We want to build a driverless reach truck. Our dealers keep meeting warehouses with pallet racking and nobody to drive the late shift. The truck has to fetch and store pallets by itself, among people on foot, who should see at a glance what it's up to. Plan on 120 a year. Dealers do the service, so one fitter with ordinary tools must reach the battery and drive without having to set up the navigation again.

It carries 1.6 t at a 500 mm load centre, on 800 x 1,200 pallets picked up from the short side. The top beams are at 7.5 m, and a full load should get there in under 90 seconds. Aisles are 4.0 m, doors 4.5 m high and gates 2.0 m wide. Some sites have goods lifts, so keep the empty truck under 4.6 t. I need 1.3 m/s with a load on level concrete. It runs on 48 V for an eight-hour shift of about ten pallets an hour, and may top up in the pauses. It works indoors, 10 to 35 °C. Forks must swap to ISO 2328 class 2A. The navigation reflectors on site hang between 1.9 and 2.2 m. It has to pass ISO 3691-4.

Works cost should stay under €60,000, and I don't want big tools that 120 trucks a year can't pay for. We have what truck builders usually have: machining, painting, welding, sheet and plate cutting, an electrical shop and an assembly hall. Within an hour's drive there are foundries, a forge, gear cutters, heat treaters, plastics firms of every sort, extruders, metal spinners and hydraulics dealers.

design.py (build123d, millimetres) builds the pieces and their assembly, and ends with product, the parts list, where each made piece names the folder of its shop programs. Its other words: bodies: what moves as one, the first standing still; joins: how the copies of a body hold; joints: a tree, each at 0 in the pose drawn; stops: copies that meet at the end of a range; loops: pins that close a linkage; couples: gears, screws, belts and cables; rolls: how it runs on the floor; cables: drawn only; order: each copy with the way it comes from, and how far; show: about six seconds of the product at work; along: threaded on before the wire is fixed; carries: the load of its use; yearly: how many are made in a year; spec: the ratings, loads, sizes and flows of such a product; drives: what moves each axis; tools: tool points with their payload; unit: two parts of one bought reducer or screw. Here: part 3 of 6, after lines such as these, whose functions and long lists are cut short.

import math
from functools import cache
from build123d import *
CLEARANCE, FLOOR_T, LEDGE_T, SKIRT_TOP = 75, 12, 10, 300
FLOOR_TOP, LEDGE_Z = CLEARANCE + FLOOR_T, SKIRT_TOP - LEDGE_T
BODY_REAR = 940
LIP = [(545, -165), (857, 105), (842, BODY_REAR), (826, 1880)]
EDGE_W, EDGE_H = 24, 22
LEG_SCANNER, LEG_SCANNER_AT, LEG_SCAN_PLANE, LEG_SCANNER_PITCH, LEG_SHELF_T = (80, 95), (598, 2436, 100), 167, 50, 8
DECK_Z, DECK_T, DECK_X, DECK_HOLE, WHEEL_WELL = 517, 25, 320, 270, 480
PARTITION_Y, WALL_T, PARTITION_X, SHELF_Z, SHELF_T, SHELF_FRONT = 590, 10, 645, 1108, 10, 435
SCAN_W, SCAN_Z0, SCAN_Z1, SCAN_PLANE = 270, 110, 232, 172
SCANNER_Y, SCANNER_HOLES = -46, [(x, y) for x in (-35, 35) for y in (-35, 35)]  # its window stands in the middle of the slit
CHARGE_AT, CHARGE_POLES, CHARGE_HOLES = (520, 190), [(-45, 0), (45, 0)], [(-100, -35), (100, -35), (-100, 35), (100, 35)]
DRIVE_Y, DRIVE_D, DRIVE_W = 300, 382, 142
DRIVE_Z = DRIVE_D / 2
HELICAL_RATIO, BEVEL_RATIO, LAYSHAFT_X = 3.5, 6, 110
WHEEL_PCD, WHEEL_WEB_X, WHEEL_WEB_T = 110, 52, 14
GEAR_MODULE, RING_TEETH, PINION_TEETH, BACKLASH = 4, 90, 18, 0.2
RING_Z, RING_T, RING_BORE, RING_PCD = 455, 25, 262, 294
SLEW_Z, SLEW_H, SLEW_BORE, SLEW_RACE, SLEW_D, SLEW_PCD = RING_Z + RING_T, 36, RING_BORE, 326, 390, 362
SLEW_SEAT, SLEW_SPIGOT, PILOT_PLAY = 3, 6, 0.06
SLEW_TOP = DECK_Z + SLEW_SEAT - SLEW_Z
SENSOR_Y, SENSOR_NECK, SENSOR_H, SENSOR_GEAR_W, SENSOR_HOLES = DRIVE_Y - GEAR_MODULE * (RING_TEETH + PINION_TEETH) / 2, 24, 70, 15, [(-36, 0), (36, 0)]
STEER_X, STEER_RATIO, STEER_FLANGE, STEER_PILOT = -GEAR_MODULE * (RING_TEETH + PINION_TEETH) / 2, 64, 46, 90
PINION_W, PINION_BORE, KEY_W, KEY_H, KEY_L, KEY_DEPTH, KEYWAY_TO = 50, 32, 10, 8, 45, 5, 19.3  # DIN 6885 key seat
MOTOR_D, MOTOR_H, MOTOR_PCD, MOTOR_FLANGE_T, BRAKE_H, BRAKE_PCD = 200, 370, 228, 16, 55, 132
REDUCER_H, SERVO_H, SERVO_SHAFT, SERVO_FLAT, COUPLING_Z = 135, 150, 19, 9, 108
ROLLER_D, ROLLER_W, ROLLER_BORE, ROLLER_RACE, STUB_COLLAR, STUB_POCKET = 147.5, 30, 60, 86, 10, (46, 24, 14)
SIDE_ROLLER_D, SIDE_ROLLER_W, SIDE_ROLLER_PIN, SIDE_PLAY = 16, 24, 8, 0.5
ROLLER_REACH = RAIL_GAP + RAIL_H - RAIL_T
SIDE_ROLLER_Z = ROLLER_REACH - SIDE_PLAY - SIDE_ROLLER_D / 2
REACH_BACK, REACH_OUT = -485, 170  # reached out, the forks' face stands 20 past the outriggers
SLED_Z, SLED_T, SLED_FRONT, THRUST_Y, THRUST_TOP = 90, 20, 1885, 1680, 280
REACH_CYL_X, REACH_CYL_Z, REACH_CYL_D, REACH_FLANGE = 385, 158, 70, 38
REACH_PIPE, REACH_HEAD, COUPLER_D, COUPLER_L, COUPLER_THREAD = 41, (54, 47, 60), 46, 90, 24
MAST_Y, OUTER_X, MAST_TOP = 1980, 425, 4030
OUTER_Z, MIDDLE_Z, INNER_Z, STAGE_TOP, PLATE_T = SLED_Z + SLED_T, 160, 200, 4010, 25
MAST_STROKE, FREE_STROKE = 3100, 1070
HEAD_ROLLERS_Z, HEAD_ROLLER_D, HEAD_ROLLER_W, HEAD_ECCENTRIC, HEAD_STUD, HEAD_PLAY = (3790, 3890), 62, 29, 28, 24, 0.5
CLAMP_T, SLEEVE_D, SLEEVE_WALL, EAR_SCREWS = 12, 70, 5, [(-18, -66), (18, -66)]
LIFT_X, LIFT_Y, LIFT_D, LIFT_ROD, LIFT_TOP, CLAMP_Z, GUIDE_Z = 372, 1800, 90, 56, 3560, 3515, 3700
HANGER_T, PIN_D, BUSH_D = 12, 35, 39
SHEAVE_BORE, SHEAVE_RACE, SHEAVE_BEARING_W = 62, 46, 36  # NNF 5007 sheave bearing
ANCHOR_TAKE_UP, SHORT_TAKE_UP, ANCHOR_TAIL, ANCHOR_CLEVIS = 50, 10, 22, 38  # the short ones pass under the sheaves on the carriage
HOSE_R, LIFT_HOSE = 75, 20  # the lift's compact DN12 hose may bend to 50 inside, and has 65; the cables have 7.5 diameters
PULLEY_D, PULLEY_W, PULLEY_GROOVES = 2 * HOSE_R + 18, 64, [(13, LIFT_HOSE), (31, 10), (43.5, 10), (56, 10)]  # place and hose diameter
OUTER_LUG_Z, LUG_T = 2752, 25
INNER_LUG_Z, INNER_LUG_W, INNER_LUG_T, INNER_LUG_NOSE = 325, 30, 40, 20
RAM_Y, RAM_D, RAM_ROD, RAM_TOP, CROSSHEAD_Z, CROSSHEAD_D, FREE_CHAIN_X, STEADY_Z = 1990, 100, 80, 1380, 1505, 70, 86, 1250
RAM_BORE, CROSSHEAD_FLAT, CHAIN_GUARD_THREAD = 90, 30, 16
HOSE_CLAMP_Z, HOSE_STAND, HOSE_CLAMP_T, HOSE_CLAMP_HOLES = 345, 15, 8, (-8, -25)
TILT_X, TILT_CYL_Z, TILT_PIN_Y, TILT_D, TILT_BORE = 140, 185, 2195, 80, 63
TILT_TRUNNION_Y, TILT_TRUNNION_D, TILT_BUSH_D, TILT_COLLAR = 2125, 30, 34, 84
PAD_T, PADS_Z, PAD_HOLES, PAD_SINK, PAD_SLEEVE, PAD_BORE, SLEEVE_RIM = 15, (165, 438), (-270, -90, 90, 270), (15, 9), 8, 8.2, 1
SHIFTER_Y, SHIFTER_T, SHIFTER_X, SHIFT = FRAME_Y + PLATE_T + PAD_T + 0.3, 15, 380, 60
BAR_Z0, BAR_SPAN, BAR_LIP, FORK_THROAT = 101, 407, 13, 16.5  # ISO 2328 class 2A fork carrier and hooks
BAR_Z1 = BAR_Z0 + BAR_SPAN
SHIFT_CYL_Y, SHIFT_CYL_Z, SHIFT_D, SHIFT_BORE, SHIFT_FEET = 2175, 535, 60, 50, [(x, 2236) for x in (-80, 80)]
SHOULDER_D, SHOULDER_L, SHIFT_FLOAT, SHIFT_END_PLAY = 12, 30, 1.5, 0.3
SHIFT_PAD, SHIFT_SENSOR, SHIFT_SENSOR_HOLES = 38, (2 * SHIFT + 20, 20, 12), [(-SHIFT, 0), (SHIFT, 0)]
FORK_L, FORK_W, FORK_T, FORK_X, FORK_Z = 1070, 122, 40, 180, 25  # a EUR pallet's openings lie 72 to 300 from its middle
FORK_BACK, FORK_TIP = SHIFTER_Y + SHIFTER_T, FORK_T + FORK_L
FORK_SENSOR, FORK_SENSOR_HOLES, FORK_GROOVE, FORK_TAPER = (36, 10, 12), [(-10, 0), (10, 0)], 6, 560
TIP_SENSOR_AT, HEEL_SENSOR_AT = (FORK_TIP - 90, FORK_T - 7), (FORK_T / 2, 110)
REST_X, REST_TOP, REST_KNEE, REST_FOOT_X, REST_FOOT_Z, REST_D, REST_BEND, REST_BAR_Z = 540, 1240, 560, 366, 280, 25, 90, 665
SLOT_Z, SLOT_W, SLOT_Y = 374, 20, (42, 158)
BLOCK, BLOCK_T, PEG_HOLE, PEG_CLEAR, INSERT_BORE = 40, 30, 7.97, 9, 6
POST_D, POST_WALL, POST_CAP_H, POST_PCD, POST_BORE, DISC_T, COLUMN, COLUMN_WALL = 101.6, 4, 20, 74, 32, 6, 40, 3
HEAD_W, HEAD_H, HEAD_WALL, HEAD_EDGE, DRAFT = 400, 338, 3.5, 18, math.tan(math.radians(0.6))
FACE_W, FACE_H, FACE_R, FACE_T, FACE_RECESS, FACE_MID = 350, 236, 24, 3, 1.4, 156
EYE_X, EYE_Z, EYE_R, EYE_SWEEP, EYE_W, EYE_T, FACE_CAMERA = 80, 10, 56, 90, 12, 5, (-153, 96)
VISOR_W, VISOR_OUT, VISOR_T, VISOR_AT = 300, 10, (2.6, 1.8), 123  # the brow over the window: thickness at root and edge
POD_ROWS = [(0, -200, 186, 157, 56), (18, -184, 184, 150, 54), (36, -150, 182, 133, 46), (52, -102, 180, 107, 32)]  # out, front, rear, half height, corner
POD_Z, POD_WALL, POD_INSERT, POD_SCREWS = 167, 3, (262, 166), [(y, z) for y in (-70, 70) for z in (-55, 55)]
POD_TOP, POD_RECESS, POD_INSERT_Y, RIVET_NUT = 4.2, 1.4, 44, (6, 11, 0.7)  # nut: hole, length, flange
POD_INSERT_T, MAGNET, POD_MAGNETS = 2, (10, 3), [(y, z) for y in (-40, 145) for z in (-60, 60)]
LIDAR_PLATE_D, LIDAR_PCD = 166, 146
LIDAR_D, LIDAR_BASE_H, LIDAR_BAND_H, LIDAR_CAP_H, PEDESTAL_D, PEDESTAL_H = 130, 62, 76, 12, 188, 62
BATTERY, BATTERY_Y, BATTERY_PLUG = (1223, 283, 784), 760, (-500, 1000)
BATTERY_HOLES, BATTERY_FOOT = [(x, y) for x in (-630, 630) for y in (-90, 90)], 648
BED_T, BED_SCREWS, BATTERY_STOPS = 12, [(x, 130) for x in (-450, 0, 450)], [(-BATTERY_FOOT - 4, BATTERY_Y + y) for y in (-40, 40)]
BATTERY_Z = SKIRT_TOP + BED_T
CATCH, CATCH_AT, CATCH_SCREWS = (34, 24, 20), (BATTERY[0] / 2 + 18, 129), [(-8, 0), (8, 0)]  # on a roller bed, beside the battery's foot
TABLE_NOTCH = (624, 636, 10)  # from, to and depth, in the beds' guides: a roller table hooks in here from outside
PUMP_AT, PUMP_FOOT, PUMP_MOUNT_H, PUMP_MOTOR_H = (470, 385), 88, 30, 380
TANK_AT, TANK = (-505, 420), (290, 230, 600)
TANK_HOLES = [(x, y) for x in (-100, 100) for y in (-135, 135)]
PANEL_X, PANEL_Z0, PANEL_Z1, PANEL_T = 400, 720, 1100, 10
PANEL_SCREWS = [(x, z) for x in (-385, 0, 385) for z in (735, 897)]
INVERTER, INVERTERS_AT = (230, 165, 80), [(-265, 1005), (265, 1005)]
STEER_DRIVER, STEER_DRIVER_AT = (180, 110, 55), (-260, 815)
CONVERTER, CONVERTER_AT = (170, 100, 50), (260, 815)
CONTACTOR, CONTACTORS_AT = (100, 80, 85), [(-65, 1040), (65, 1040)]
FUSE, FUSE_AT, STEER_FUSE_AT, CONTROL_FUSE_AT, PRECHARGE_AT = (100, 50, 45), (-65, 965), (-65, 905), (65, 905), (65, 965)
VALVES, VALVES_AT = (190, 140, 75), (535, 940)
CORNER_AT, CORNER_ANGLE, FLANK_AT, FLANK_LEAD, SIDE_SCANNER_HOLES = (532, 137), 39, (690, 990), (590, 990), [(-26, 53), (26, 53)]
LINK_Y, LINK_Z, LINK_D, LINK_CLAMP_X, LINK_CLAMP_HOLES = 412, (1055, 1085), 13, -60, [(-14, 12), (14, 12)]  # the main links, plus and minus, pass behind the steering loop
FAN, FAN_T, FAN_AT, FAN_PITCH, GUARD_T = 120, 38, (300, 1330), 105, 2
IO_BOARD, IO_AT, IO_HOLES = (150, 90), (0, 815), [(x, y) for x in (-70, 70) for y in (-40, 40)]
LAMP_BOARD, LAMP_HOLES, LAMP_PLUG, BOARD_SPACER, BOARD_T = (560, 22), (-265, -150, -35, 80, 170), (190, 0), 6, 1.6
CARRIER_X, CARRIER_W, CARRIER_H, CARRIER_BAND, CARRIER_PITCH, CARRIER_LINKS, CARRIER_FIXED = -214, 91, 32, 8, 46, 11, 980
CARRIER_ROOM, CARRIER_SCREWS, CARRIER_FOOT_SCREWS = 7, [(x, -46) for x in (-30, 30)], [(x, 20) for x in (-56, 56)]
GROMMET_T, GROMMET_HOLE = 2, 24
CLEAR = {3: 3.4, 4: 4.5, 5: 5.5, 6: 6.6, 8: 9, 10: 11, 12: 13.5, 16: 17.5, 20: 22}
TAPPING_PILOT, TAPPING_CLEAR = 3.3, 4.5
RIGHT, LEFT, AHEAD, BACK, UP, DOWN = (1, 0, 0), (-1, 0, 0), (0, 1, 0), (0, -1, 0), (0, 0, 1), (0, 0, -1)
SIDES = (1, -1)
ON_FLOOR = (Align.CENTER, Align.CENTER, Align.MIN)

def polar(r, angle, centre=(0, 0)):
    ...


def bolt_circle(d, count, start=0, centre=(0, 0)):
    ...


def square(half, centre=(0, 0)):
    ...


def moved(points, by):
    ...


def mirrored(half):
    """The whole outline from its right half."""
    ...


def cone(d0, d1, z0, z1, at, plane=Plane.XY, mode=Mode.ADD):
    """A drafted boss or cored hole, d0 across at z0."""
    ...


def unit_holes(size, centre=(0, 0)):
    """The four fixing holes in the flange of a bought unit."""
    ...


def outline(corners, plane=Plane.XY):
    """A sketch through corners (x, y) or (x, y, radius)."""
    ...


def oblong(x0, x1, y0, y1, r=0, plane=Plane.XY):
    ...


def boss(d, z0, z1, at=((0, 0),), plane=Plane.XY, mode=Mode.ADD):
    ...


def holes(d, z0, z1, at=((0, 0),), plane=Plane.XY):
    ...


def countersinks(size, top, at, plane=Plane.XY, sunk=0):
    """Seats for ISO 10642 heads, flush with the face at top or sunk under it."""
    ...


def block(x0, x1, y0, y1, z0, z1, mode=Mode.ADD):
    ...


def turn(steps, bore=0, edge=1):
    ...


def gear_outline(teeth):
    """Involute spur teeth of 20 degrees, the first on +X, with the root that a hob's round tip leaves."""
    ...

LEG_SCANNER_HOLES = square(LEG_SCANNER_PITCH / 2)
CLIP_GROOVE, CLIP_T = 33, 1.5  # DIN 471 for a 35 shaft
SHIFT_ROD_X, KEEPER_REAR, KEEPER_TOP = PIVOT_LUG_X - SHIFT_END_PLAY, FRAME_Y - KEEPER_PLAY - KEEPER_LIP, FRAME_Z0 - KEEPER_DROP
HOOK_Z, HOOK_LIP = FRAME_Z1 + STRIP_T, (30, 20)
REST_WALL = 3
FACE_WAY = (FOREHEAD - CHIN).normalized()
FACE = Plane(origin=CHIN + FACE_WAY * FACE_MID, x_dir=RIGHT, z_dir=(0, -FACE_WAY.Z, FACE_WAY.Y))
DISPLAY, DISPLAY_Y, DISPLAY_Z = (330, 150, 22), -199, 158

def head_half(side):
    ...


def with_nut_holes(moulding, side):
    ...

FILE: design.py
def visor():
    """A curved lip that shades the face."""
    _, y, z = FACE.from_local_coords((0, VISOR_AT, 0))
    (root, edge), radius = VISOR_T, (VISOR_W ** 2 / 4 + VISOR_OUT ** 2) / (2 * VISOR_OUT)
    with BuildPart() as part:
        extrude(outline([(y + 1, z - root / 2), (y + 1, z + root / 2), (y - VISOR_OUT - 1, z + edge / 2), (y - VISOR_OUT - 1, z - edge / 2)], Plane.YZ), VISOR_W / 2 + 5, both=True)
        boss(2 * radius, z - root, z + root, [(0, y - VISOR_OUT + radius)], mode=Mode.INTERSECT)
    return part.part


def head_front_moulding():
    half, lip, fixings, front = head_half(-1), visor(), unit_holes(DISPLAY), Plane.XZ.shift_origin((0, 0, DISPLAY_Z))
    wall = lambda z: -(FACE.origin.Y + (z + DISPLAY_Z - FACE.origin.Z) * FACE_WAY.Y / FACE_WAY.Z + HEAD_WALL)
    with BuildPart() as part:
        add([half, lip])
        for x, z in fixings:
            cone(8, 8.6, -DISPLAY_Y, wall(z) + 1, [(x, z)], front)
            cone(TAPPING_PILOT, TAPPING_PILOT - 0.3, -DISPLAY_Y, wall(z) - 1, [(x, z)], front, Mode.SUBTRACT)
        extrude(oblong(-FACE_W / 2 - 0.5, FACE_W / 2 + 0.5, -FACE_H / 2 - 0.5, FACE_H / 2 + 0.5, FACE_R, FACE.offset(-FACE_RECESS)), 5, dir=BACK, mode=Mode.SUBTRACT)
        extrude(oblong(-140, 140, -70, 80, 10, front.offset(190)), 50, mode=Mode.SUBTRACT)
        holes(18, 190, 240, [FACE_CAMERA], front)
    return part.part


def make_head_front():
    return with_nut_holes(head_front_moulding(), -1)


def make_head_rear():
    return with_nut_holes(head_half(1), 1)


def eye(width):
    with BuildSketch() as sketch:
        SlotArc(Edge.make_circle(EYE_R, start_angle=90 - EYE_SWEEP / 2, end_angle=90 + EYE_SWEEP / 2), width)
    return sketch.sketch


EYES = [(s * EYE_X, EYE_Z) for s in SIDES]


def make_face_window():
    slot = eye(EYE_W + 0.3)
    with BuildPart() as part:
        extrude(oblong(-FACE_W / 2, FACE_W / 2, -FACE_H / 2, FACE_H / 2, FACE_R), FACE_T)
        for at in EYES:
            extrude(Pos(*at) * slot, FACE_T, dir=UP, mode=Mode.SUBTRACT)
        holes(16.3, 0, FACE_T, [FACE_CAMERA])
    return part.part


def make_eye():
    """A light guide in front of the display."""
    arc = eye(EYE_W)
    with BuildPart() as part:
        extrude(arc, EYE_T, dir=UP)
    return part.part


POD_OUT = POD_ROWS[-1][0]


@cache
def pod_body(inset):
    """The pod as a solid, or what lies that far inside its sloping walls, from under its rim to over its top."""
    def row(out):
        weights = [math.prod((out - other[0]) / (r[0] - other[0]) for other in POD_ROWS if other is not r) for r in POD_ROWS]
        return [sum(w * r[k] for w, r in zip(weights, POD_ROWS)) for k in range(1, 5)]

    def section(out):
        (front, rear, high, r), ahead = row(out), row(out + 0.1)
        a, b, c = (inset * math.hypot(1, (v - u) / 0.1) for u, v in zip((front, rear, high), ahead))
        return oblong(front + a, rear - b, c - high, high - c, r - inset, Plane.XY.offset(out)).wire()

    return Solid.make_loft([section(-1 + (POD_OUT + 2) * k / 5) for k in range(6)])


POD_WELL, POD_FLOOR = (9, 10.5), 3


def make_pod():
    outer, inner = pod_body(0), split(pod_body(POD_WALL), Plane.XY.offset(POD_OUT - POD_TOP), Keep.BOTTOM)
    (w, h), (low, high) = POD_INSERT, POD_WELL
    with BuildPart() as part:
        add(outer)
        block(-300, 300, -200, 200, 0, POD_OUT, Mode.INTERSECT)
        add(inner, mode=Mode.SUBTRACT)
        cone(low + 4.4, high + 4.4, 0, POD_OUT - 2, POD_SCREWS)
        cone(low, high, POD_FLOOR, POD_OUT, POD_SCREWS, mode=Mode.SUBTRACT)
        holes(CLEAR[4], 0, POD_FLOOR, POD_SCREWS)
        holes(MAGNET[0] + 0.2, POD_OUT - POD_TOP, POD_OUT, POD_MAGNETS)
        extrude(oblong(POD_INSERT_Y - w / 2 - 0.4, POD_INSERT_Y + w / 2 + 0.4, -h / 2 - 0.4, h / 2 + 0.4, 10, Plane.XY.offset(POD_OUT)), -POD_RECESS, mode=Mode.SUBTRACT)
    return part.part


def make_pod_insert():
    """It hides the pod's screws, and lifts off its magnets."""
    with BuildPart() as part:
        extrude(oblong(-POD_INSERT[0] / 2, POD_INSERT[0] / 2, -POD_INSERT[1] / 2, POD_INSERT[1] / 2, 10), POD_INSERT_T)
    return part.part


PEDESTAL_SCREWS, PEDESTAL_SCREW_Z, PEDESTAL_SEAT = (60, 120), 40, LIDAR_D / 2 + 14


def radial(angle):
    return Plane(origin=(0, 0, 0), x_dir=(*polar(1, angle + 90), 0), z_dir=(*polar(1, angle), 0))


def make_pedestal():
    r, collar = PEDESTAL_D / 2, LIDAR_D / 2 + 0.4
    with BuildPart() as part:
        revolve(outline([(r, 0), (r - 8, PEDESTAL_H, 14), (collar, PEDESTAL_H), (collar, PEDESTAL_H - 4), (r - 11.5, PEDESTAL_H - 4, 10), (r - 4, 0)], Plane.XZ), Axis.Z)
        for angle in PEDESTAL_SCREWS:  # at the rear
            boss(15, collar, r - 7, [(0, PEDESTAL_SCREW_Z)], radial(angle))
            holes(CLEAR[4], 0, r, [(0, PEDESTAL_SCREW_Z)], radial(angle))
            holes(8.5, PEDESTAL_SEAT, r, [(0, PEDESTAL_SCREW_Z)], radial(angle))
    return part.part


# ================================================================ Electrics made here
PANEL_UNITS = [(INVERTER, INVERTERS_AT[0]), (INVERTER, INVERTERS_AT[1]), (STEER_DRIVER, STEER_DRIVER_AT), (CONVERTER, CONVERTER_AT), *[(CONTACTOR, at) for at in CONTACTORS_AT],
               *[(FUSE, at) for at in (FUSE_AT, STEER_FUSE_AT, CONTROL_FUSE_AT, PRECHARGE_AT)]]


def make_electronics_plate():
    """Also the heat spreader of the inverters."""
    with BuildPart() as part:
        extrude(oblong(-PANEL_X, PANEL_X, PANEL_Z0, PANEL_Z1, 8), PANEL_T)
        holes(CLEAR[8], 0, PANEL_T, PANEL_SCREWS)
        holes(5, 0, PANEL_T, [p for size, at in PANEL_UNITS for p in unit_holes(size, at)])
        holes(3, 0, PANEL_T, moved(IO_HOLES, IO_AT))
    return part.part


def make_io_board():
    with BuildPart() as part:
        block(-IO_BOARD[0] / 2, IO_BOARD[0] / 2, -IO_BOARD[1] / 2, IO_BOARD[1] / 2, 0, BOARD_T)
        holes(3.2, 0, BOARD_T, IO_HOLES)
    return part.part


def make_lamp_board():
    with BuildPart() as part:
        block(-LAMP_BOARD[0] / 2, LAMP_BOARD[0] / 2, -LAMP_BOARD[1] / 2, LAMP_BOARD[1] / 2, 0, BOARD_T)
        holes(3.2, 0, BOARD_T, [(x, 0) for x in LAMP_HOLES])
    return part.part


# ================================================================ Bought: standard parts
CAP_HEAD = {3: 5.5, 4: 7, 5: 8.5, 6: 10, 8: 13, 10: 16, 12: 18, 16: 24}
NUT = {10: (16, 8.4), 16: (24, 14.8), 20: (30, 18)}
ANCHOR_NECK, SHORT_NECK = (LUG_T + NUT[16][1] + take_up for take_up in (ANCHOR_TAKE_UP, SHORT_TAKE_UP))
INNER_NECK = INNER_LUG_T + NUT[16][1] + ANCHOR_TAKE_UP


def hexagon(across, z0, z1, mode=Mode.ADD):
    with BuildSketch(Plane.XY.offset(z0)) as sketch:
        RegularPolygon(across / 2, 6, major_radius=False)
    extrude(sketch.sketch, z1 - z0, mode=mode)


@cache
def fastener(name):
    """A screw, nut or dowel by its standard name."""
    kind, size = name.split()
    d, length = (float(v) for v in (size.lstrip("M") + "x0").split("x")[:2])
    with BuildPart() as part:
        if kind == "ISO4762":
            boss(d, -length, 0)
            boss(CAP_HEAD[d], 0, d)
            hexagon(0.8 * d, 0.45 * d, d, Mode.SUBTRACT)
        elif kind == "ISO10642":
            revolve(outline([(0, 0), (1.12 * d, 0), (d / 2, -0.62 * d), (d / 2, -length), (0, -length)], Plane.XZ), Axis.Z)
            hexagon(0.64 * d, -0.38 * d, 0, Mode.SUBTRACT)
        elif kind == "TAPPING":
            revolve(outline([(0, 3.5), (2.6, 3.5), (4, 2), (4, 0), (d / 2, 0), (d / 2, 0.8 * d - length), (0.4, -length), (0, -length)], Plane.XZ), Axis.Z)
        elif kind == "ISO4026":
            revolve(outline([(0, 0), (d / 2, 0), (d / 2, 0.12 * d - length), (0.38 * d, -length), (0, -length)], Plane.XZ), Axis.Z)
            hexagon(0.5 * d, -0.39 * d, 0, Mode.SUBTRACT)
        elif kind in ("ISO4032", "ISO7040"):
            hexagon(NUT[d][0], 0, NUT[d][1])
            if kind == "ISO7040":
                cone(0.94 * NUT[d][0], 0.8 * NUT[d][0], NUT[d][1], NUT[d][1] + 0.3 * d, [(0, 0)])
            holes(d, 0, 2 * d)
        elif kind == "INSERT":
            boss(d + 1, -length, 0)
            holes(d, -length, 0)
        else:
            boss(d, 0, length)
    return part.part


def make_circlip():
    with BuildPart() as part:
        boss(42, 0, CLIP_T)
        holes(CLIP_GROOVE, 0, CLIP_T)
        block(0, 22, -2, 2, 0, CLIP_T, Mode.SUBTRACT)
    return part.part


def make_key():
    with BuildPart() as part:
        with BuildSketch():
            SlotOverall(KEY_L, KEY_W)
        extrude(amount=KEY_H)
    return part.part


def chain_anchor(neck):
    """The clevis stands above the lug; z = 0 is the lug's underside."""
    with BuildPart() as part:
        boss(16, -ANCHOR_TAIL, neck)
        block(-13, 13, -10, 10, neck, neck + ANCHOR_CLEVIS)
    return part.part


LOAD_PIN_X, LOAD_PIN_Z = 33, ANCHOR_NECK + 24


def make_sensing_anchor():
    """Its clevis pin measures the chain's pull."""
    anchor = chain_anchor(ANCHOR_NECK)
    with BuildPart() as part:
        add(anchor)
        boss(16, 0, LOAD_PIN_X, [(0, LOAD_PIN_Z)], Plane.YZ)
    return part.part


ROLLER_FACE = STUB_COLLAR + ROLLER_W
SIDE_ROLLER_AXIS = Plane.YZ.shift_origin((0, 0, SIDE_ROLLER_Z))


def make_roller():
    with BuildPart() as part:
        turn([(ROLLER_D, STUB_COLLAR, ROLLER_FACE)], ROLLER_RACE, 1.5)
        holes(ROLLER_RACE + 6, STUB_COLLAR, STUB_COLLAR + 4)
        holes(ROLLER_RACE + 6, ROLLER_FACE - 4, ROLLER_FACE)
    return part.part

def make_roller_race():
    """The inner ring, with the cover that carries the side roller in the stub's pocket."""
    long, wide, deep = STUB_POCKET
    with BuildPart() as part:
        boss(ROLLER_RACE - 0.1, STUB_COLLAR, ROLLER_FACE)
        boss(ROLLER_RACE + 5.8, STUB_COLLAR, STUB_COLLAR + 3.95)
        boss(ROLLER_RACE + 5.8, ROLLER_FACE - 3.95, ROLLER_FACE + 2)
        holes(ROLLER_BORE, 0, ROLLER_FACE + 0.2)
        with BuildSketch(Plane.XY.offset(ROLLER_FACE + 1)):
            SlotOverall(long - 0.3, wide - 0.3)
        extrude(amount=-deep - 0.5)
        block(-SIDE_ROLLER_W / 2 - 0.05, SIDE_ROLLER_W / 2 + 0.05, -SIDE_ROLLER_D / 2 - 1, SIDE_ROLLER_D / 2 + 1, STUB_COLLAR, ROLLER_REACH, Mode.SUBTRACT)
        holes(SIDE_ROLLER_PIN + 0.06, -SIDE_ROLLER_W / 2 - 8.5, SIDE_ROLLER_W / 2 + 8.5, plane=SIDE_ROLLER_AXIS)
    return part.part


def make_side_roller():
    with BuildPart() as part:
        boss(SIDE_ROLLER_D, -SIDE_ROLLER_W / 2, SIDE_ROLLER_W / 2, plane=SIDE_ROLLER_AXIS)
        boss(SIDE_ROLLER_PIN, -SIDE_ROLLER_W / 2 - 8, SIDE_ROLLER_W / 2 + 8, plane=SIDE_ROLLER_AXIS)
    return part.part


HEAD_STUD_L, HEAD_NUT = 49.5, (36, 12)


def make_head_roller_stud():
    """z = 0 is the bracket's inner face; turning the eccentric in the bracket sets the play."""
    with BuildPart() as part:
        boss(44, -0.8, 0)
        boss(30, -HEAD_ROLLER_W - 1, 0)
        boss(44, -HEAD_ROLLER_W - 1.5, -HEAD_ROLLER_W - 0.05)
        boss(HEAD_ECCENTRIC - 0.03, 0, PLATE_T - 3)
        boss(HEAD_STUD, 0, HEAD_STUD_L)
        hexagon(14, -HEAD_ROLLER_W - 1.5, 7 - HEAD_ROLLER_W, Mode.SUBTRACT)
    return part.part


def make_head_roller():
    with BuildPart() as part:
        turn([(HEAD_ROLLER_D, -HEAD_ROLLER_W, -0.85)], 30.05, 0.6)
    return part.part


def make_head_roller_nut():
    with BuildPart() as part:
        hexagon(HEAD_NUT[0], 0, HEAD_NUT[1])
        holes(HEAD_STUD, 0, HEAD_NUT[1])
    return part.part


def make_sheave_bearing_outer():
    half = SHEAVE_BEARING_W / 2 - 0.5
    with BuildPart() as part:
        boss(SHEAVE_BORE + 0.03, -half, half)
        holes(SHEAVE_RACE + 0.05, -half, half)
        holes(SHEAVE_RACE + 4.05, -10.05, 10.05)
    return part.part


def make_sheave_bearing_inner():
    with BuildPart() as part:
        boss(SHEAVE_RACE, -SHEAVE_BEARING_W / 2, SHEAVE_BEARING_W / 2)
        boss(SHEAVE_RACE + 4, -10, 10)
        holes(PIN_D, -SHEAVE_BEARING_W, SHEAVE_BEARING_W)
    return part.part


def make_shoulder_screw():
    """ISO 7379; z = 0 is the shoulder."""
    with BuildPart() as part:
        boss(10, -16, 0)
        boss(SHOULDER_D, 0, SHOULDER_L)
        boss(18, SHOULDER_L, SHOULDER_L + 9)
        hexagon(6, SHOULDER_L + 4, SHOULDER_L + 9, Mode.SUBTRACT)
    return part.part


FORK_GROOVE_LINE = [(TIP_SENSOR_AT[0] - FORK_SENSOR[0] / 2, TIP_SENSOR_AT[1]), (FORK_TIP - FORK_TAPER, FORK_T / 2), (FORK_T, FORK_T / 2)]
FORK_SENSOR_SEATS = [(TIP_SENSOR_AT, FORK_W / 2 - FORK_SENSOR[2]), (HEEL_SENSOR_AT, FORK_W / 2)]  # where on the side, and how far from the middle


def make_fork():
    """ISO 2328 class 2A hooks; the origin is under the heel, on the back of the shank. Each side has a sensor's notch and a groove for its lead."""
    top, low, lip, tip = BAR_Z1 - FORK_Z, BAR_Z0 - FORK_Z - 0.5, -FORK_THROAT, FORK_TIP
    side = Plane.YZ.offset(-FORK_W / 2)
    groove = [*moved(FORK_GROOVE_LINE, (0, FORK_GROOVE / 2)), *moved(FORK_GROOVE_LINE[::-1], (0, -FORK_GROOVE / 2))]
    with BuildPart() as part:
        extrude(outline([(0, 0, 45), (tip - FORK_TAPER, 0), (tip, FORK_T - 10), (tip, FORK_T), (FORK_T, FORK_T, 18), (FORK_T, top + 40, 12), (0, top + 40)], side), FORK_W)
        extrude(outline([(0, top), (0, top + 28), (lip - 16, top + 28, 8), (lip - 16, top - BAR_LIP + 0.5), (lip, top - BAR_LIP + 0.5), (lip, top)], side), FORK_W)
        extrude(outline([(0, low), (0, low - 25), (lip - 16, low - 25, 8), (lip - 16, low + BAR_LIP), (lip, low + BAR_LIP), (lip, low)], side), FORK_W)
        for s in SIDES:
            extrude(outline([(s * FORK_W / 2, tip - 70), (s * FORK_W / 2, tip), (s * 30, tip)]), FORK_T, mode=Mode.SUBTRACT)
            block(s * FORK_SENSOR_SEATS[0][1], s * FORK_W, FORK_GROOVE_LINE[0][0] - 2, tip, 0, FORK_T, Mode.SUBTRACT)
            extrude(outline(groove, Plane.YZ.offset(s * FORK_W / 2)), -s * FORK_GROOVE, mode=Mode.SUBTRACT)
            for at, out in FORK_SENSOR_SEATS:
                holes(3, s * out, s * (out - 9), moved(FORK_SENSOR_HOLES, at), Plane.YZ)
        holes(12, top, top + 28, [(0, -SHIFTER_T / 2 - 2)])
    return part.part


def make_contact_edge():
    inside = [LIP[0], LIP[1], LIP[2], LIP[3]]
    outside = [(x + dx * EDGE_W, y + dy * EDGE_W) for (x, y), (dx, dy) in zip(inside, ((0.37, -1), (1, -0.45), (1, 0), (1, -1)))]
    band = lambda rim, z: outline(mirrored([*rim, *inside[::-1]]), Plane.XY.offset(z)).wire()
    back = [((a[0] + 2 * b[0]) / 3, (a[1] + 2 * b[1]) / 3) for a, b in zip(outside, inside)]
    profile = Solid.make_loft([band(back, 0), band(outside, 6), band(outside, 10), band(back, EDGE_H)], ruled=True)
    with BuildPart() as part:
        add(profile)
    return part.part


# ================================================================ Bought: drive unit, about the steering axis on the floor
GEAR_Z0, GEAR_Z1, HELICAL_R = 404, 434, LAYSHAFT_X / (1 + HELICAL_RATIO)
BEVEL_X, BEVEL_R = 90, 120
AXLE_PLANE = Plane.YZ.shift_origin((0, 0, DRIVE_Z))
MOTOR_SHAFT, MOTOR_PILOT, MOTOR_STUDS = 28, 110, [(122, y) for y in (-30, 0, 30)]


def make_gearbox():
    with BuildPart() as part:
        boss(270, 74, 160, plane=AXLE_PLANE)
        block(74, 160, -62, 62, DRIVE_Z, 392)
        boss(330, 392, RING_Z)
        boss(196, 392, RING_Z - 8, [(LAYSHAFT_X, 0)])
        boss(RING_BORE - PILOT_PLAY, RING_Z, SLEW_Z + SLEW_SPIGOT)  # centres the ring gear and the slewing bearing
        holes(252, SLEW_Z, SLEW_Z + SLEW_SPIGOT)
        holes(70.1, 70, 150, plane=AXLE_PLANE)
        holes(2 * BEVEL_R + 4, BEVEL_X - 10.05, BEVEL_X + 0.05, plane=AXLE_PLANE)
        holes(39.1, DRIVE_Z + 95, GEAR_Z0, [(LAYSHAFT_X, 0)])
        holes(2 * (LAYSHAFT_X - HELICAL_R) + 3, GEAR_Z0 - 0.05, GEAR_Z1 + 0.05, [(LAYSHAFT_X, 0)])
        holes(2 * HELICAL_R + 3, GEAR_Z0 - 0.05, GEAR_Z1 + 0.05)
        holes(42.1, GEAR_Z1, SLEW_Z)
        holes(MOTOR_PILOT, SLEW_Z - 4, SLEW_Z)
        holes(10, RING_Z - 20, RING_Z, bolt_circle(RING_PCD, 8, 22.5))
        holes(10, SLEW_Z - 22, SLEW_Z, bolt_circle(MOTOR_PCD, 6, 30))
    return part.part


def make_gearbox_input():
    with BuildPart() as part:
        boss(2 * HELICAL_R - 0.5, GEAR_Z0, GEAR_Z1)
        boss(42, GEAR_Z1, SLEW_Z - 4)
        holes(MOTOR_SHAFT, GEAR_Z1, SLEW_Z)
        block(0, 17.3, -4, 4, GEAR_Z1, SLEW_Z, Mode.SUBTRACT)
    return part.part


def make_layshaft():
    with BuildPart() as part:
        boss(39, DRIVE_Z + 96, GEAR_Z0, [(LAYSHAFT_X, 0)])
        boss(2 * (LAYSHAFT_X - HELICAL_R) - 0.5, GEAR_Z0, GEAR_Z1, [(LAYSHAFT_X, 0)])
    return part.part


def make_wheel_hub():
    with BuildPart() as part:
        boss(150, WHEEL_WEB_X, 72, plane=AXLE_PLANE)
        boss(69.9, WHEEL_WEB_X - 10, WHEEL_WEB_X, plane=AXLE_PLANE)
        boss(70, 72, 148, plane=AXLE_PLANE)
        boss(2 * BEVEL_R, BEVEL_X - 10, BEVEL_X, plane=AXLE_PLANE)
        holes(12, WHEEL_WEB_X, 72, bolt_circle(WHEEL_PCD, 6), AXLE_PLANE)
    return part.part


def make_drive_wheel():
    with BuildPart() as part:
        boss(DRIVE_D, -DRIVE_W / 2, DRIVE_W / 2)
        fillet(part.edges().filter_by(GeomType.CIRCLE), 14)
        holes(270, -DRIVE_W / 2, WHEEL_WEB_X - WHEEL_WEB_T)
        holes(276, WHEEL_WEB_X, DRIVE_W / 2)
        holes(70, -DRIVE_W, DRIVE_W)
        holes(CLEAR[12], -DRIVE_W, DRIVE_W, bolt_circle(WHEEL_PCD, 6))
    return part.part


def make_slew_inner():
    with BuildPart() as part:
        boss(SLEW_RACE - 0.1, 0, SLEW_H)
        boss(SLEW_RACE + 7.9, 14.05, 25.95)
        holes(SLEW_BORE, 0, SLEW_H)
        holes(CLEAR[10], 0, SLEW_H, bolt_circle(RING_PCD, 8, 22.5))
        holes(17.5, SLEW_H - 11, SLEW_H, bolt_circle(RING_PCD, 8, 22.5))
    return part.part


def make_slew_outer():
    with BuildPart() as part:
        boss(SLEW_D - PILOT_PLAY, 4, SLEW_TOP)
        holes(SLEW_RACE, 0, 50)
        holes(SLEW_RACE + 8, 14, 26)
        holes(10, 4, SLEW_TOP, bolt_circle(SLEW_PCD, 8, 22.5))
    return part.part


def make_traction_motor():
    with BuildPart() as part:
        boss(250, 0, MOTOR_FLANGE_T)
        boss(MOTOR_PILOT - 0.06, -3.5, 0)
        boss(MOTOR_D, 0, MOTOR_H)
        with PolarLocations(MOTOR_D / 2, 12, 15), Locations((0, 0, 200)):
            Box(14, 5, 230)
        block(80, 140, -45, 45, MOTOR_H - 70, MOTOR_H - 10)
        boss(10, MOTOR_H - 10, MOTOR_H + 8, MOTOR_STUDS)
        holes(122, 49.95, 300.05)
        holes(35.1, -4, MOTOR_H)
        holes(CLEAR[10], 0, MOTOR_FLANGE_T, bolt_circle(MOTOR_PCD, 6, 30))
        holes(8, MOTOR_H - 20, MOTOR_H, bolt_circle(BRAKE_PCD, 3, 60))
    return part.part


def make_traction_rotor():
    with BuildPart() as part:
        boss(MOTOR_SHAFT - 0.02, GEAR_Z1 + 2 - SLEW_Z, 0)
        block(0, 17, -3.98, 3.98, GEAR_Z1 + 6 - SLEW_Z, -8)
        boss(35, 0, MOTOR_H + 4)
        boss(120, 50, 300)
        boss(24.98, MOTOR_H, MOTOR_H + 32)
        block(0, 15.5, -3.98, 3.98, MOTOR_H + 4, MOTOR_H + 26)
        boss(10, MOTOR_H, MOTOR_H + BRAKE_H + 14)
    return part.part


def make_brake():
    with BuildPart() as part:
        boss(152, 0, BRAKE_H)
        holes(112, 9.9, 22.1)
        holes(50, 0, 40)
        holes(14, 0, BRAKE_H)
        holes(CLEAR[8], 0, BRAKE_H, bolt_circle(BRAKE_PCD, 3, 60))
        holes(4, BRAKE_H - 12, BRAKE_H, bolt_circle(72, 2, 90))
    return part.part


def make_brake_disc():
    with BuildPart() as part:
        boss(48, 4, 28)
        boss(110, 10, 22)
        holes(25, 0, 30)
        block(0, 15.8, -4, 4, 0, 30, Mode.SUBTRACT)
    return part.part


def make_traction_encoder():
    with BuildPart() as part:
        boss(86, 0, 4)
        boss(58, 0, 30)
        block(20, 44, -9, 9, 8, 26)
        holes(11, 0, 18)
        holes(CLEAR[4], 0, 4, bolt_circle(72, 2, 90))
    return part.part


PINION_Z = SLEW_Z - PINION_W
DECK_TOP = DECK_Z + DECK_T
SERVO_HOLES = square(33)


def make_reducer():
    with BuildPart() as part:
        extrude(oblong(-58, 58, -58, 58, 10), 12)
        boss(STEER_PILOT - 0.06, -20, 0)
        boss(100, 0, REDUCER_H)
        extrude(oblong(-42, 42, -42, 42, 6, Plane.XY.offset(REDUCER_H - 18)), 18)
        holes(38.1, -20, 40)
        holes(76, 39.95, 80.05)
        holes(30.1, 80, REDUCER_H)
        holes(32, 80, 90.05)
        holes(7, 0, 51, [(0, COUPLING_Z)], Plane.XZ)
        holes(CLEAR[8], 0, 12, square(STEER_FLANGE))
        holes(5, REDUCER_H - 14, REDUCER_H, SERVO_HOLES)
    return part.part


def make_reducer_output():
    low = PINION_Z - DECK_TOP
    with BuildPart() as part:
        boss(PINION_BORE - 0.02, low + 0.5, 0)
        boss(38, low + PINION_W, 40)
        boss(74, 40, 80)
        with BuildSketch(Plane(origin=(PINION_BORE / 2 - KEY_DEPTH, 0, low + PINION_W / 2), x_dir=UP, z_dir=RIGHT)):
            SlotOverall(KEY_L, KEY_W)
        extrude(amount=KEY_H, mode=Mode.SUBTRACT)
        holes(12, low, low + 28)
    return part.part


def make_reducer_sun():
    with BuildPart() as part:
        boss(31.5, 80.5, 90)
        boss(30, 90, REDUCER_H - 3)
        holes(SERVO_SHAFT, REDUCER_H - 36, REDUCER_H)
        holes(5, 0, 16, [(0, COUPLING_Z)], Plane.XZ)
    return part.part


def make_steer_motor():
    with BuildPart() as part:
        extrude(oblong(-40, 40, -40, 40, 4), SERVO_H - 30)
        for x, y in SERVO_HOLES:
            block(0.8 * x, 1.3 * x, 0.8 * y, 1.3 * y, 10, SERVO_H, Mode.SUBTRACT)
        boss(66, 0, SERVO_H)
        block(-14, 14, 30, 58, 85, 115)
        holes(20.1, 0, 112)
        holes(41, 19.95, 100.05)
        holes(CLEAR[5], 0, 10, SERVO_HOLES)
    return part.part


def make_steer_rotor():
    with BuildPart() as part:
        boss(SERVO_SHAFT - 0.02, -34, 0)
        block(-10, 10, -10, -SERVO_FLAT, -34, -10, Mode.SUBTRACT)
        boss(20, 0, 110)
        boss(40, 20, 100)
    return part.part


SENSOR_GEAR_Z = RING_Z + (RING_T - SENSOR_GEAR_W) / 2 - DECK_TOP


def make_steer_sensor():
    """It slides into a slot in the deck's front edge until its gear meshes with the ring gear; z = 0 is the deck's top."""
    with BuildPart() as part:
        extrude(oblong(-45, 45, -29, 29, 8), FLANGE_T)
        boss(58, 0, SENSOR_H)
        boss(SENSOR_NECK, -DECK_T - 20, 0)
        holes(12.05, -DECK_T - 20, 20)
        holes(20.05, 9.95, 20.05)
        holes(CLEAR[6], 0, FLANGE_T, SENSOR_HOLES)
    return part.part


def make_sensor_gear():
    teeth = Pos(0, 0, SENSOR_GEAR_Z) * gear_outline(PINION_TEETH)
    with BuildPart() as part:
        extrude(teeth, SENSOR_GEAR_W, dir=UP)
        boss(12, SENSOR_GEAR_Z, 10)
        boss(20, 10, 20)
    return part.part


# ================================================================ Bought: hydraulics but for the lift cylinders
def barrel(outside, bore, rod, length, stroke, piston, base=30):
    """Along z from its base; the piston's room is its stroke longer than the piston."""
    boss(outside, 0, length)
    holes(bore, base, base + piston + stroke)
    holes(rod + 0.1, base, length)


def plunger(bore, rod, top, piston, start=30):
    boss(bore - 0.1, start, start + piston)
    boss(rod, start, top)


LIFT_BASE, LIFT_ROD_TOP = OUTER_Z + PLATE_T, STAGE_TOP - PLATE_T
LIFT_EAR = CLAMP_Z + CLAMP_T - LIFT_BASE
REACH_STROKE, REACH_BASE = REACH_OUT - REACH_BACK, 185
REACH_SHOULDER = THRUST_Y - COUPLER_L - REACH_BASE
SADDLE_Z = CROSSHEAD_Z - CROSSHEAD_D / 2 - INNER_Z
TILT_BASE, TILT_L, TILT_BACK, TILT_STROKE = 2040, 104, 8, 23


def make_lift_barrel():
    with BuildPart() as part:
        extrude(oblong(-32, 32, -80, 0, 10, Plane.XY.offset(LIFT_EAR)), CLAMP_T)
        barrel(LIFT_D, 75, LIFT_ROD, LIFT_TOP - LIFT_BASE, MAST_STROKE, 40)
        holes(12, 0, 24)
        holes(CLEAR[12], LIFT_EAR, LIFT_EAR + CLAMP_T, EAR_SCREWS)
    return part.part


def make_lift_rod():
    top = LIFT_ROD_TOP - LIFT_BASE
    with BuildPart() as part:
        plunger(75, LIFT_ROD, top, 40)
        holes(16, top - 36, top)
    return part.part


def make_free_barrel():
    with BuildPart() as part:
        barrel(RAM_D, RAM_BORE, RAM_ROD, RAM_TOP - INNER_Z, FREE_STROKE, 25)
        holes(16, 0, 25)
    return part.part


def make_free_ram():
    with BuildPart() as part:
        plunger(RAM_BORE, RAM_ROD, SADDLE_Z + 20, 25)
        holes(CROSSHEAD_D, -50, 50, [(0, SADDLE_Z + CROSSHEAD_D / 2)], Plane.YZ)
        holes(16, SADDLE_Z - 36, SADDLE_Z + 5)
    return part.part


def make_reach_barrel():
    """Both ports are in its head, in the open before the cross beam; a pipe leads to its base."""
    flange, (wide, high, long) = BODY_REAR - REACH_BASE, REACH_HEAD
    with BuildPart() as part:
        extrude(oblong(-50, 50, -50, 50, 8, Plane.XY.offset(flange)), 20)
        block(-wide / 2, wide / 2, -high, 0, flange, flange + long)
        block(-7, 7, -high, 0, 8, 26)
        boss(10, 26, flange, [(0, -REACH_PIPE)])
        barrel(REACH_CYL_D, 55, 32, flange + long, REACH_STROKE, 40)
        holes(CLEAR[12], flange, flange + 20, square(REACH_FLANGE))
    return part.part


def make_reach_rod():
    with BuildPart() as part:
        plunger(55, 32, REACH_SHOULDER, 40, 30 - REACH_BACK)
        boss(20, REACH_SHOULDER, REACH_SHOULDER + COUPLER_THREAD)
    return part.part


def make_rod_coupler():
    """Its stud floats on a ball seat inside, so that no side load reaches the gland; z = 0 is the thrust plate's face."""
    with BuildPart() as part:
        hexagon(32, -COUPLER_L, 30 - COUPLER_L)
        boss(COUPLER_D, 30 - COUPLER_L, -12)
        hexagon(32, -12, 0)
        boss(20, 0, SLED_T + 28)
        holes(20, -COUPLER_L, COUPLER_THREAD + 4 - COUPLER_L)
    return part.part


def make_tilt_barrel():
    """Its head carries the trunnions and both ports."""
    half, trunnion = TILT_COLLAR / 2, TILT_TRUNNION_Y - TILT_BASE
    with BuildPart() as part:
        extrude(oblong(-half, half, -half, half, 10, Plane.XY.offset(TILT_L)), 2 * (trunnion - TILT_L))
        boss(TILT_TRUNNION_D - 0.03, -half - PLATE_T, half + PLATE_T, [(0, trunnion)], Plane.YZ)
        barrel(TILT_D, TILT_BORE, 36, TILT_L, TILT_STROKE, 22, 12)
    return part.part


def make_tilt_rod():
    eye_z = TILT_PIN_Y - TILT_BASE
    with BuildPart() as part:
        plunger(TILT_BORE, 36, eye_z, 22, 12 + TILT_BACK)
        boss(62, -20, 20, [(0, eye_z)], Plane.YZ)
        holes(PIN_D, -20, 20, [(0, eye_z)], Plane.YZ)
    return part.part


def make_shift_barrel():
    """A through-rod cylinder along x; the barrel travels with the forks."""
    feet, seat = moved(SHIFT_FEET, (0, -SHIFT_CYL_Y)), HOOK_Z + PLATE_T - SHIFT_CYL_Z
    with BuildPart() as part:
        boss(SHIFT_D, -100, 100, plane=Plane.YZ)
        extrude(oblong(-SHIFT_SENSOR[0] / 2, SHIFT_SENSOR[0] / 2, -SHIFT_SENSOR[1] / 2, SHIFT_SENSOR[1] / 2), SHIFT_PAD)
        holes(4, SHIFT_PAD - 10, SHIFT_PAD, SHIFT_SENSOR_HOLES)
        for x, y in feet:
            block(x - 18, x + 18, 0, y + 16, seat, seat + 18)
        holes(SHIFT_BORE, -SHIFT - 10, SHIFT + 10, plane=Plane.YZ)
        holes(25.1, -100, 100, plane=Plane.YZ)
        holes(CLEAR[16], seat, seat + 18, feet)
    return part.part


def make_shift_rod():
    with BuildPart() as part:
        boss(25, -SHIFT_ROD_X, SHIFT_ROD_X, plane=Plane.YZ)
        boss(SHIFT_BORE - 0.1, -10, 10, plane=Plane.YZ)
        for s in SIDES:
            holes(10, s * SHIFT_ROD_X, s * (SHIFT_ROD_X - 22), plane=Plane.YZ)
    return part.part


def make_shift_sensor():
    """It reads a magnet in the piston over the whole stroke."""
    long, wide, high = SHIFT_SENSOR
    with BuildPart() as part:
        extrude(oblong(-long / 2, long / 2, -wide / 2, wide / 2, 3), high)
        holes(CLEAR[4], 0, high, SHIFT_SENSOR_HOLES)
    return part.part


PUMP_HOLES = bolt_circle(106, 2)  # SAE A flange
PUMP_STUDS, TANK_RETURN, TANK_SUCTION = [(-110, y) for y in (30, 0, -30)], (60, 380), (60, 470)  # ports: along the wall, and up


def make_pump_motor():
    with BuildPart() as part:
        extrude(oblong(-105, 105, -105, 105, 15), 14)
        boss(190, 0, PUMP_MOTOR_H)
        block(-125, -70, -50, 50, PUMP_MOTOR_H - 80, PUMP_MOTOR_H - 20)
        boss(10, PUMP_MOTOR_H - 20, PUMP_MOTOR_H - 4, PUMP_STUDS)
        holes(CLEAR[10], 0, 14, square(PUMP_FOOT))
        holes(10, PUMP_MOTOR_H - 24, PUMP_MOTOR_H, PUMP_HOLES)
        holes(82.6, PUMP_MOTOR_H - 8, PUMP_MOTOR_H)
    return part.part


def make_pump_mount():
    with BuildPart() as part:
        boss(40, 0, PUMP_MOUNT_H)
        boss(10, -LEDGE_T, 0)
        holes(10, PUMP_MOUNT_H - 13, PUMP_MOUNT_H)
    return part.part


def make_hose_clamp():
    """It anchors the hoses, at the pitch of the pulleys' grooves; its two halves are drawn as one"""
    with BuildPart() as part:
        block(HOSE_CLAMP_HOLES[-1] - 9, PULLEY_W, -12, 12, 0, HOSE_CLAMP_T)
        block(0, PULLEY_W, -12, 12, 0, HOSE_STAND + LIFT_HOSE / 2 + 3)
        for x, d in PULLEY_GROOVES:
            holes(d + 0.4, -12, 12, [(x, HOSE_STAND)], Plane.XZ)
        holes(CLEAR[6], 0, HOSE_CLAMP_T, [(u, 0) for u in HOSE_CLAMP_HOLES])
    return part.part


def make_pump():
    with BuildPart() as part:
        with BuildSketch():
            SlotOverall(134, 96)
        extrude(amount=14)
        boss(82.5, -6, 0)
        extrude(oblong(-42, 42, -48, 48, 18), 105)
        boss(44, -60, 60, [(0, 60)], Plane.XZ)
        holes(CLEAR[10], 0, 14, PUMP_HOLES)
    return part.part


def make_tank():
    w, d, h = TANK
    with BuildPart() as part:
        block(-w / 2, w / 2, -d / 2, d / 2, 0, h)
        fillet(part.edges(), 22)
        block(-120, 120, -d / 2 - 35, d / 2 + 35, 0, 8)
        boss(60, h, h + 35, [(-70, -40)])
        boss(56, w / 2, w / 2 + 25, [TANK_RETURN], Plane.YZ)
        boss(52, d / 2, d / 2 + 15, [TANK_SUCTION], Plane.XZ)
        holes(CLEAR[8], 0, 8, TANK_HOLES)
    return part.part


# ================================================================ Bought: electrics and sensors
FLANGE_T = 6


def flanged_unit(size, studs, sockets, screw=5):
    """A boxed unit on a flange, with terminal studs or ports and keyed sockets on its lid."""
    w, h, d = size
    with BuildPart() as part:
        extrude(oblong(-w / 2, w / 2, -h / 2, h / 2, 5), FLANGE_T)
        extrude(oblong(19 - w / 2, w / 2 - 19, -h / 2, h / 2, 5), d - 12)
        for k in range(studs):
            boss(14, d - 12, d, [(stud_x(size, k, studs), h / 4)])
        for k in range(sockets):
            x, half = stud_x(size, k, sockets), min(14, (w - 38) / sockets / 2 - 2)
            block(x - half, x + half, -h / 4 - 7, -h / 4 + 7, d - 12, d)
        holes(CLEAR[screw], 0, FLANGE_T, unit_holes(size))
    return part.part


def stud_x(size, k, count):
    return (size[0] - 38) * ((k + 0.5) / count - 0.5)


def make_valve_block():
    w, h, d = VALVES
    body = flanged_unit(VALVES, 0, 2, 8)
    with BuildPart() as part:
        add(body)
        boss(26, -h / 2, -h / 2 - 55, [(stud_x(VALVES, k, 5), 34) for k in range(5)], Plane.XZ)
        boss(LIFT_HOSE, h / 2, h / 2 + 16, [(stud_x(VALVES, k, 7), 34) for k in range(7)], Plane.XZ)
    return part.part


def make_battery():
    w, d, h = BATTERY
    with BuildPart() as part:
        extrude(oblong(-w / 2, w / 2, -d / 2, d / 2, 8), h)
        block(-BATTERY_FOOT, BATTERY_FOOT, -115, 115, 0, 10)
        block(BATTERY_PLUG[0] - 45, BATTERY_PLUG[0] + 45, -d / 2 - 14, 0, BATTERY_PLUG[1] - BATTERY_Z - 25, BATTERY_PLUG[1] - BATTERY_Z + 25)
        block(12 - w / 2, w / 2 - 12, 12 - d / 2, d / 2 - 12, h - 50, h, Mode.SUBTRACT)
        holes(30, -w, w, [(y, h - 26) for y in (-60, 60)], Plane.YZ)
        holes(CLEAR[10], 0, 10, BATTERY_HOLES)
    return part.part


def make_roller_bed():
    """The battery rolls in along its guide; the battery's screws press its sprung rollers down flush, as they are drawn."""
    edge, rollers_x = BATTERY[1] / 2 + 1, range(-560, 561, 80)
    with BuildPart() as part:
        block(-BATTERY_FOOT, BATTERY_FOOT, 72, edge + 4, 0, BED_T)
        block(-BATTERY_FOOT, BATTERY_FOOT, edge, edge + 4, 0, BED_T + 20)
        for x in rollers_x:
            block(x - 8, x + 8, 82, 116, 0, BED_T, Mode.SUBTRACT)
        boss(BED_T - 1, -82, -116, [(x, BED_T / 2 + 0.5) for x in rollers_x], Plane.XZ)
        holes(CLEAR[10], 0, BED_T, [p for p in BATTERY_HOLES if p[1] > 0])
        holes(CLEAR[6], 0, BED_T, BED_SCREWS)
        countersinks(6, BED_T, BED_SCREWS)
        holes(6, 0, BED_T, moved(CATCH_SCREWS, CATCH_AT))
        for s in SIDES:
            block(s * TABLE_NOTCH[0], s * TABLE_NOTCH[1], edge - 1, edge + 5, BED_T + 20 - TABLE_NOTCH[2], BED_T + 21, Mode.SUBTRACT)
    return part.part


def make_energy_chain():
    w, h, long = CARRIER_W / 2, CARRIER_H / 2, CARRIER_LINKS * CARRIER_PITCH
    with BuildPart() as part:
        block(-w, w, -h, h, 0, long)
        block(CARRIER_BAND - w, w - CARRIER_BAND, 3 - h, h - 3, 0, long, Mode.SUBTRACT)
        for z in range(CARRIER_PITCH, long + 1, CARRIER_PITCH):
            block(CARRIER_BAND - w, w - CARRIER_BAND, -h, h, z - 30, z, Mode.SUBTRACT)
        block(-w, w, CARRIER_SCREWS[0][1] - 10, -h, 0, FLANGE_T)
        holes(CLEAR[6], 0, FLANGE_T, CARRIER_SCREWS)
    return part.part


def make_chain_end():
    """The energy chain's fixed end, which grips the lines."""
    w = CARRIER_W / 2
    with BuildPart() as part:
        block(-w, w, 0, 40, 0, CARRIER_H)
        block(-w - 20, w + 20, 0, 40, 0, FLANGE_T)
        block(CARRIER_BAND - w, w - CARRIER_BAND, 0, 40, 5, CARRIER_H - 5, Mode.SUBTRACT)
        holes(CLEAR[6], 0, FLANGE_T, CARRIER_FOOT_SCREWS)
    return part.part


def make_charge_block():
    with BuildPart() as part:
        extrude(oblong(-115, 115, -50, 50, 8), 16)
        holes(CLEAR[6], 0, 16, CHARGE_HOLES)
        holes(11, 9, 16, CHARGE_HOLES)
        holes(CLEAR[10], 0, 16, CHARGE_POLES)
        for x, y in CHARGE_POLES:
            extrude(oblong(x - 35.1, x + 35.1, y - 35.1, y + 35.1, 5, Plane.XY.offset(14)), 2, mode=Mode.SUBTRACT)
    return part.part


def make_charge_pad():
    with BuildPart() as part:
        extrude(oblong(-35, 35, -35, 35, 5), 6)
        boss(10, -44, 0)
    return part.part


def make_scanner():
    plane = SCAN_PLANE - FLOOR_TOP
    with BuildPart() as part:
        extrude(oblong(-53, 53, -50, 50, 14), plane - 22)
        revolve(outline([(0, plane - 22), (38, plane - 22), (48, plane + 22), (50, plane + 22), (50, plane + 40), (0, plane + 40)], Plane.XZ), Axis.Z)
        holes(6, 0, 14, SCANNER_HOLES)
    return part.part


def compact_scanner(plane):
    """Its scan plane lies that far above its foot."""
    side, top = LEG_SCANNER[0], plane + LEG_SCANNER[1] - LEG_SCAN_PLANE + LEG_SCANNER_AT[2]
    extrude(oblong(-side / 2, side / 2, -side / 2, side / 2, 12), plane - 18)
    revolve(outline([(0, plane - 18), (28, plane - 18), (36, plane + 18), (38, plane + 18), (38, top), (0, top)], Plane.XZ), Axis.Z)


def make_leg_scanner():
    with BuildPart() as part:
        compact_scanner(LEG_SCAN_PLANE - LEG_SCANNER_AT[2])
        holes(5, 0, 12, LEG_SCANNER_HOLES)
    return part.part


def make_fork_sensor():
    long, high, thick = FORK_SENSOR
    with BuildPart() as part:
        block(-long / 2, long / 2, -high / 2, high / 2, 0, thick)
        holes(CLEAR[3], 0, thick, FORK_SENSOR_HOLES)
        holes(6, thick - 4, thick, FORK_SENSOR_HOLES)
    return part.part


def make_magnet():
    with BuildPart() as part:
        boss(MAGNET[0], 0, MAGNET[1])
    return part.part


def make_side_scanner():
    """It looks toward -y, at the height of the shell's slots."""
    with BuildPart() as part:
        compact_scanner(SLOT_Z - SKIRT_TOP)
        extrude(oblong(-36, 36, 0, 64, 6), FLANGE_T)
        holes(CLEAR[6], 0, FLANGE_T, SIDE_SCANNER_HOLES)
    return part.part


def make_link_clamp():
    """It hangs from the shelf's front edge, which is its origin; its two halves are drawn as one"""
    y, levels = LINK_Y - SHELF_FRONT, [z - SHELF_Z - SHELF_T for z in LINK_Z]
    with BuildPart() as part:
        block(-22, 22, y - 12, 22, 0, FLANGE_T)
        block(-12, 12, y - 12, y + 12, levels[0] - 14, 0)
        holes(LINK_D + 0.4, -12, 12, [(y, z) for z in levels], Plane.YZ)
        holes(CLEAR[5], 0, FLANGE_T, LINK_CLAMP_HOLES)
    return part.part


def grommet(w, h, r, depth):
    """Lines a plate's window against chafing; its flange lies on the plate at z = 0."""
    grown = lambda by: oblong(-w / 2 - by, w / 2 + by, -h / 2 - by, h / 2 + by, r + by)
    with BuildPart() as part:
        extrude(grown(4), GROMMET_T)
        extrude(grown(0.1), -depth)
        extrude(grown(-GROMMET_T), depth, both=True, mode=Mode.SUBTRACT)
    return part.part


def make_round_grommet():
    with BuildPart() as part:
        boss(GROMMET_HOLE + 6, 0, GROMMET_T)
        boss(GROMMET_HOLE + 0.2, -LEDGE_T, 0)
        holes(GROMMET_HOLE - 2 * GROMMET_T, -LEDGE_T, GROMMET_T)
    return part.part


def flanged_sleeve(grip):
    """It takes an M6 screw's preload off the plastic."""
    with BuildPart() as part:
        boss(PAD_SLEEVE, 0, grip)
        boss(PAD_SINK[0] - 1, grip, grip + SLEEVE_RIM)
        holes(6.4, 0, grip + SLEEVE_RIM)
    return part.part


def make_pad_sleeve():
    return flanged_sleeve(PAD_T - PAD_SINK[1])


def make_hood_sleeve():
    return flanged_sleeve(BLOCK)


def make_tube_plug():
    with BuildPart() as part:
        boss(REST_D - 1, 0, 3)
        boss(REST_D - 2 * REST_WALL + 0.04, -12, 0)
        holes(15, -12, 0)
    return part.part


def make_fan():
    with BuildPart() as part:
        extrude(oblong(-FAN / 2, FAN / 2, -FAN / 2, FAN / 2, 6), FAN_T)
        holes(FAN - 5, 0, FAN_T)
        boss(46, 0, 36)
        with PolarLocations(40, 7), Locations((0, 0, 18)):
            Box(38, 2, 30, rotation=(40, 0, 0))
        holes(CLEAR[4], 0, FAN_T, square(FAN_PITCH / 2))
    return part.part


def make_fan_guard():
    with BuildPart() as part:
        for d in range(FAN - 4, 20, -16):
            boss(d, 0, GUARD_T)
            holes(d - 4, 0, GUARD_T)
        with PolarLocations(FAN_PITCH / math.sqrt(8), 4, 45):
            Box(FAN_PITCH / math.sqrt(2), 3, GUARD_T, align=ON_FLOOR)
        boss(10, 0, GUARD_T, square(FAN_PITCH / 2))
        holes(CLEAR[4], 0, GUARD_T, square(FAN_PITCH / 2))
    return part.part


def panel_part(head, high, shank=22, long=38):
    """A push button or lamp for a panel hole; z = 0 is the panel's outer face."""
    with BuildPart() as part:
        boss(head, 0, high)
        fillet(part.edges().sort_by(Axis.Z)[-1], high / 3)
        boss(shank, -long, 0)
    return part.part


def make_stop_button():
    with BuildPart() as part:
        boss(60, 20, 38)
        fillet(part.edges().sort_by(Axis.Z)[-1], 14)
        boss(32, 0, 20)
        boss(22, -38, 0)
    return part.part


def make_rivet_nut():
    """z = 0 is the top of its flange; it is drawn as set."""
    hole, length, flange = RIVET_NUT
    with BuildPart() as part:
        boss(hole + 0.04, -length, 0)
        boss(9, -flange, 0)
        holes(4, -length, 0)
    return part.part

def make_display():
    w, h, d = DISPLAY
    with BuildPart() as part:
        block(-w / 2, w / 2, -h / 2, h / 2, 0, 4)
        block(-138, 138, -68, 75, -10, d - 10)
        holes(TAPPING_CLEAR, 0, 4, unit_holes(DISPLAY))
    return part.part


def make_lidar():
    with BuildPart() as part:
        boss(LIDAR_PLATE_D - 8, 0, 8)
        boss(LIDAR_D, 0, LIDAR_BASE_H)
        holes(CLEAR[5], 0, 8, bolt_circle(LIDAR_PCD, 4, 45))
        for angle in PEDESTAL_SCREWS:
            holes(4, LIDAR_D / 2 - 12, LIDAR_D, [(0, PEDESTAL_SCREW_Z - DISC_T)], radial(angle))
    return part.part


def make_lidar_band():
    with BuildPart() as part:
        revolve(outline([(0, 0), (LIDAR_D / 2 - 3, 0), (LIDAR_D / 2 - 5, LIDAR_BAND_H), (0, LIDAR_BAND_H)], Plane.XZ), Axis.Z)
    return part.part


def make_lidar_cap():
    with BuildPart() as part:
        boss(LIDAR_D, 0, LIDAR_CAP_H)
        fillet(part.edges().sort_by(Axis.Z)[-1], 6)
    return part.part


# ================================================================ Where everything stands
def aim(point, way, x_dir=None):
    """A place whose +z points the given way: a screw's head, a unit's lid, a shaft's end."""
    return Plane(origin=point, x_dir=x_dir or (AHEAD if way[0] else RIGHT), z_dir=way).location


def lying(z, thickness, x=0, y=0):
    """A flat plate on the right, and the same turned over on the left."""
    return [Pos(x, y, z), Pos(-x, y, z + thickness) * Rot(0, 180, 0)]


def standing(x, thickness, y=0, z=0):
    """A fore-and-aft plate on the right and on the left."""
    return [aim((x, y, z), RIGHT), aim((-x - thickness, y, z), RIGHT)]


def across(y, thickness, z=0):
    return aim((0, y + thickness, z), BACK)


def outward(x, points):
    """Along x, away from the middle: first the right side's, then the left's."""
    return [aim((s * x, y, z), (s, 0, 0)) for s in SIDES for y, z in points]


def on(places, points, height, flip=False):
    """Points on the face of each place, that far above it."""
    return [place * Pos(x, y, height) * Rot(180 * flip, 0, 0) for place in places for x, y in points]


def rails(x, z):
    return [Pos(s * x, MAST_Y, z) * Rot(0, 0, 90 * s) for s in SIDES]


def facing(y, way, *points):
    return [aim((x, y, z), way) for x, z in points]


HERE = [Location()]
SWIVEL = [Pos(0, DRIVE_Y, 0)]
MOTOR = [Pos(0, DRIVE_Y, SLEW_Z)]
BRAKE = on(MOTOR, [(0, 0)], MOTOR_H)
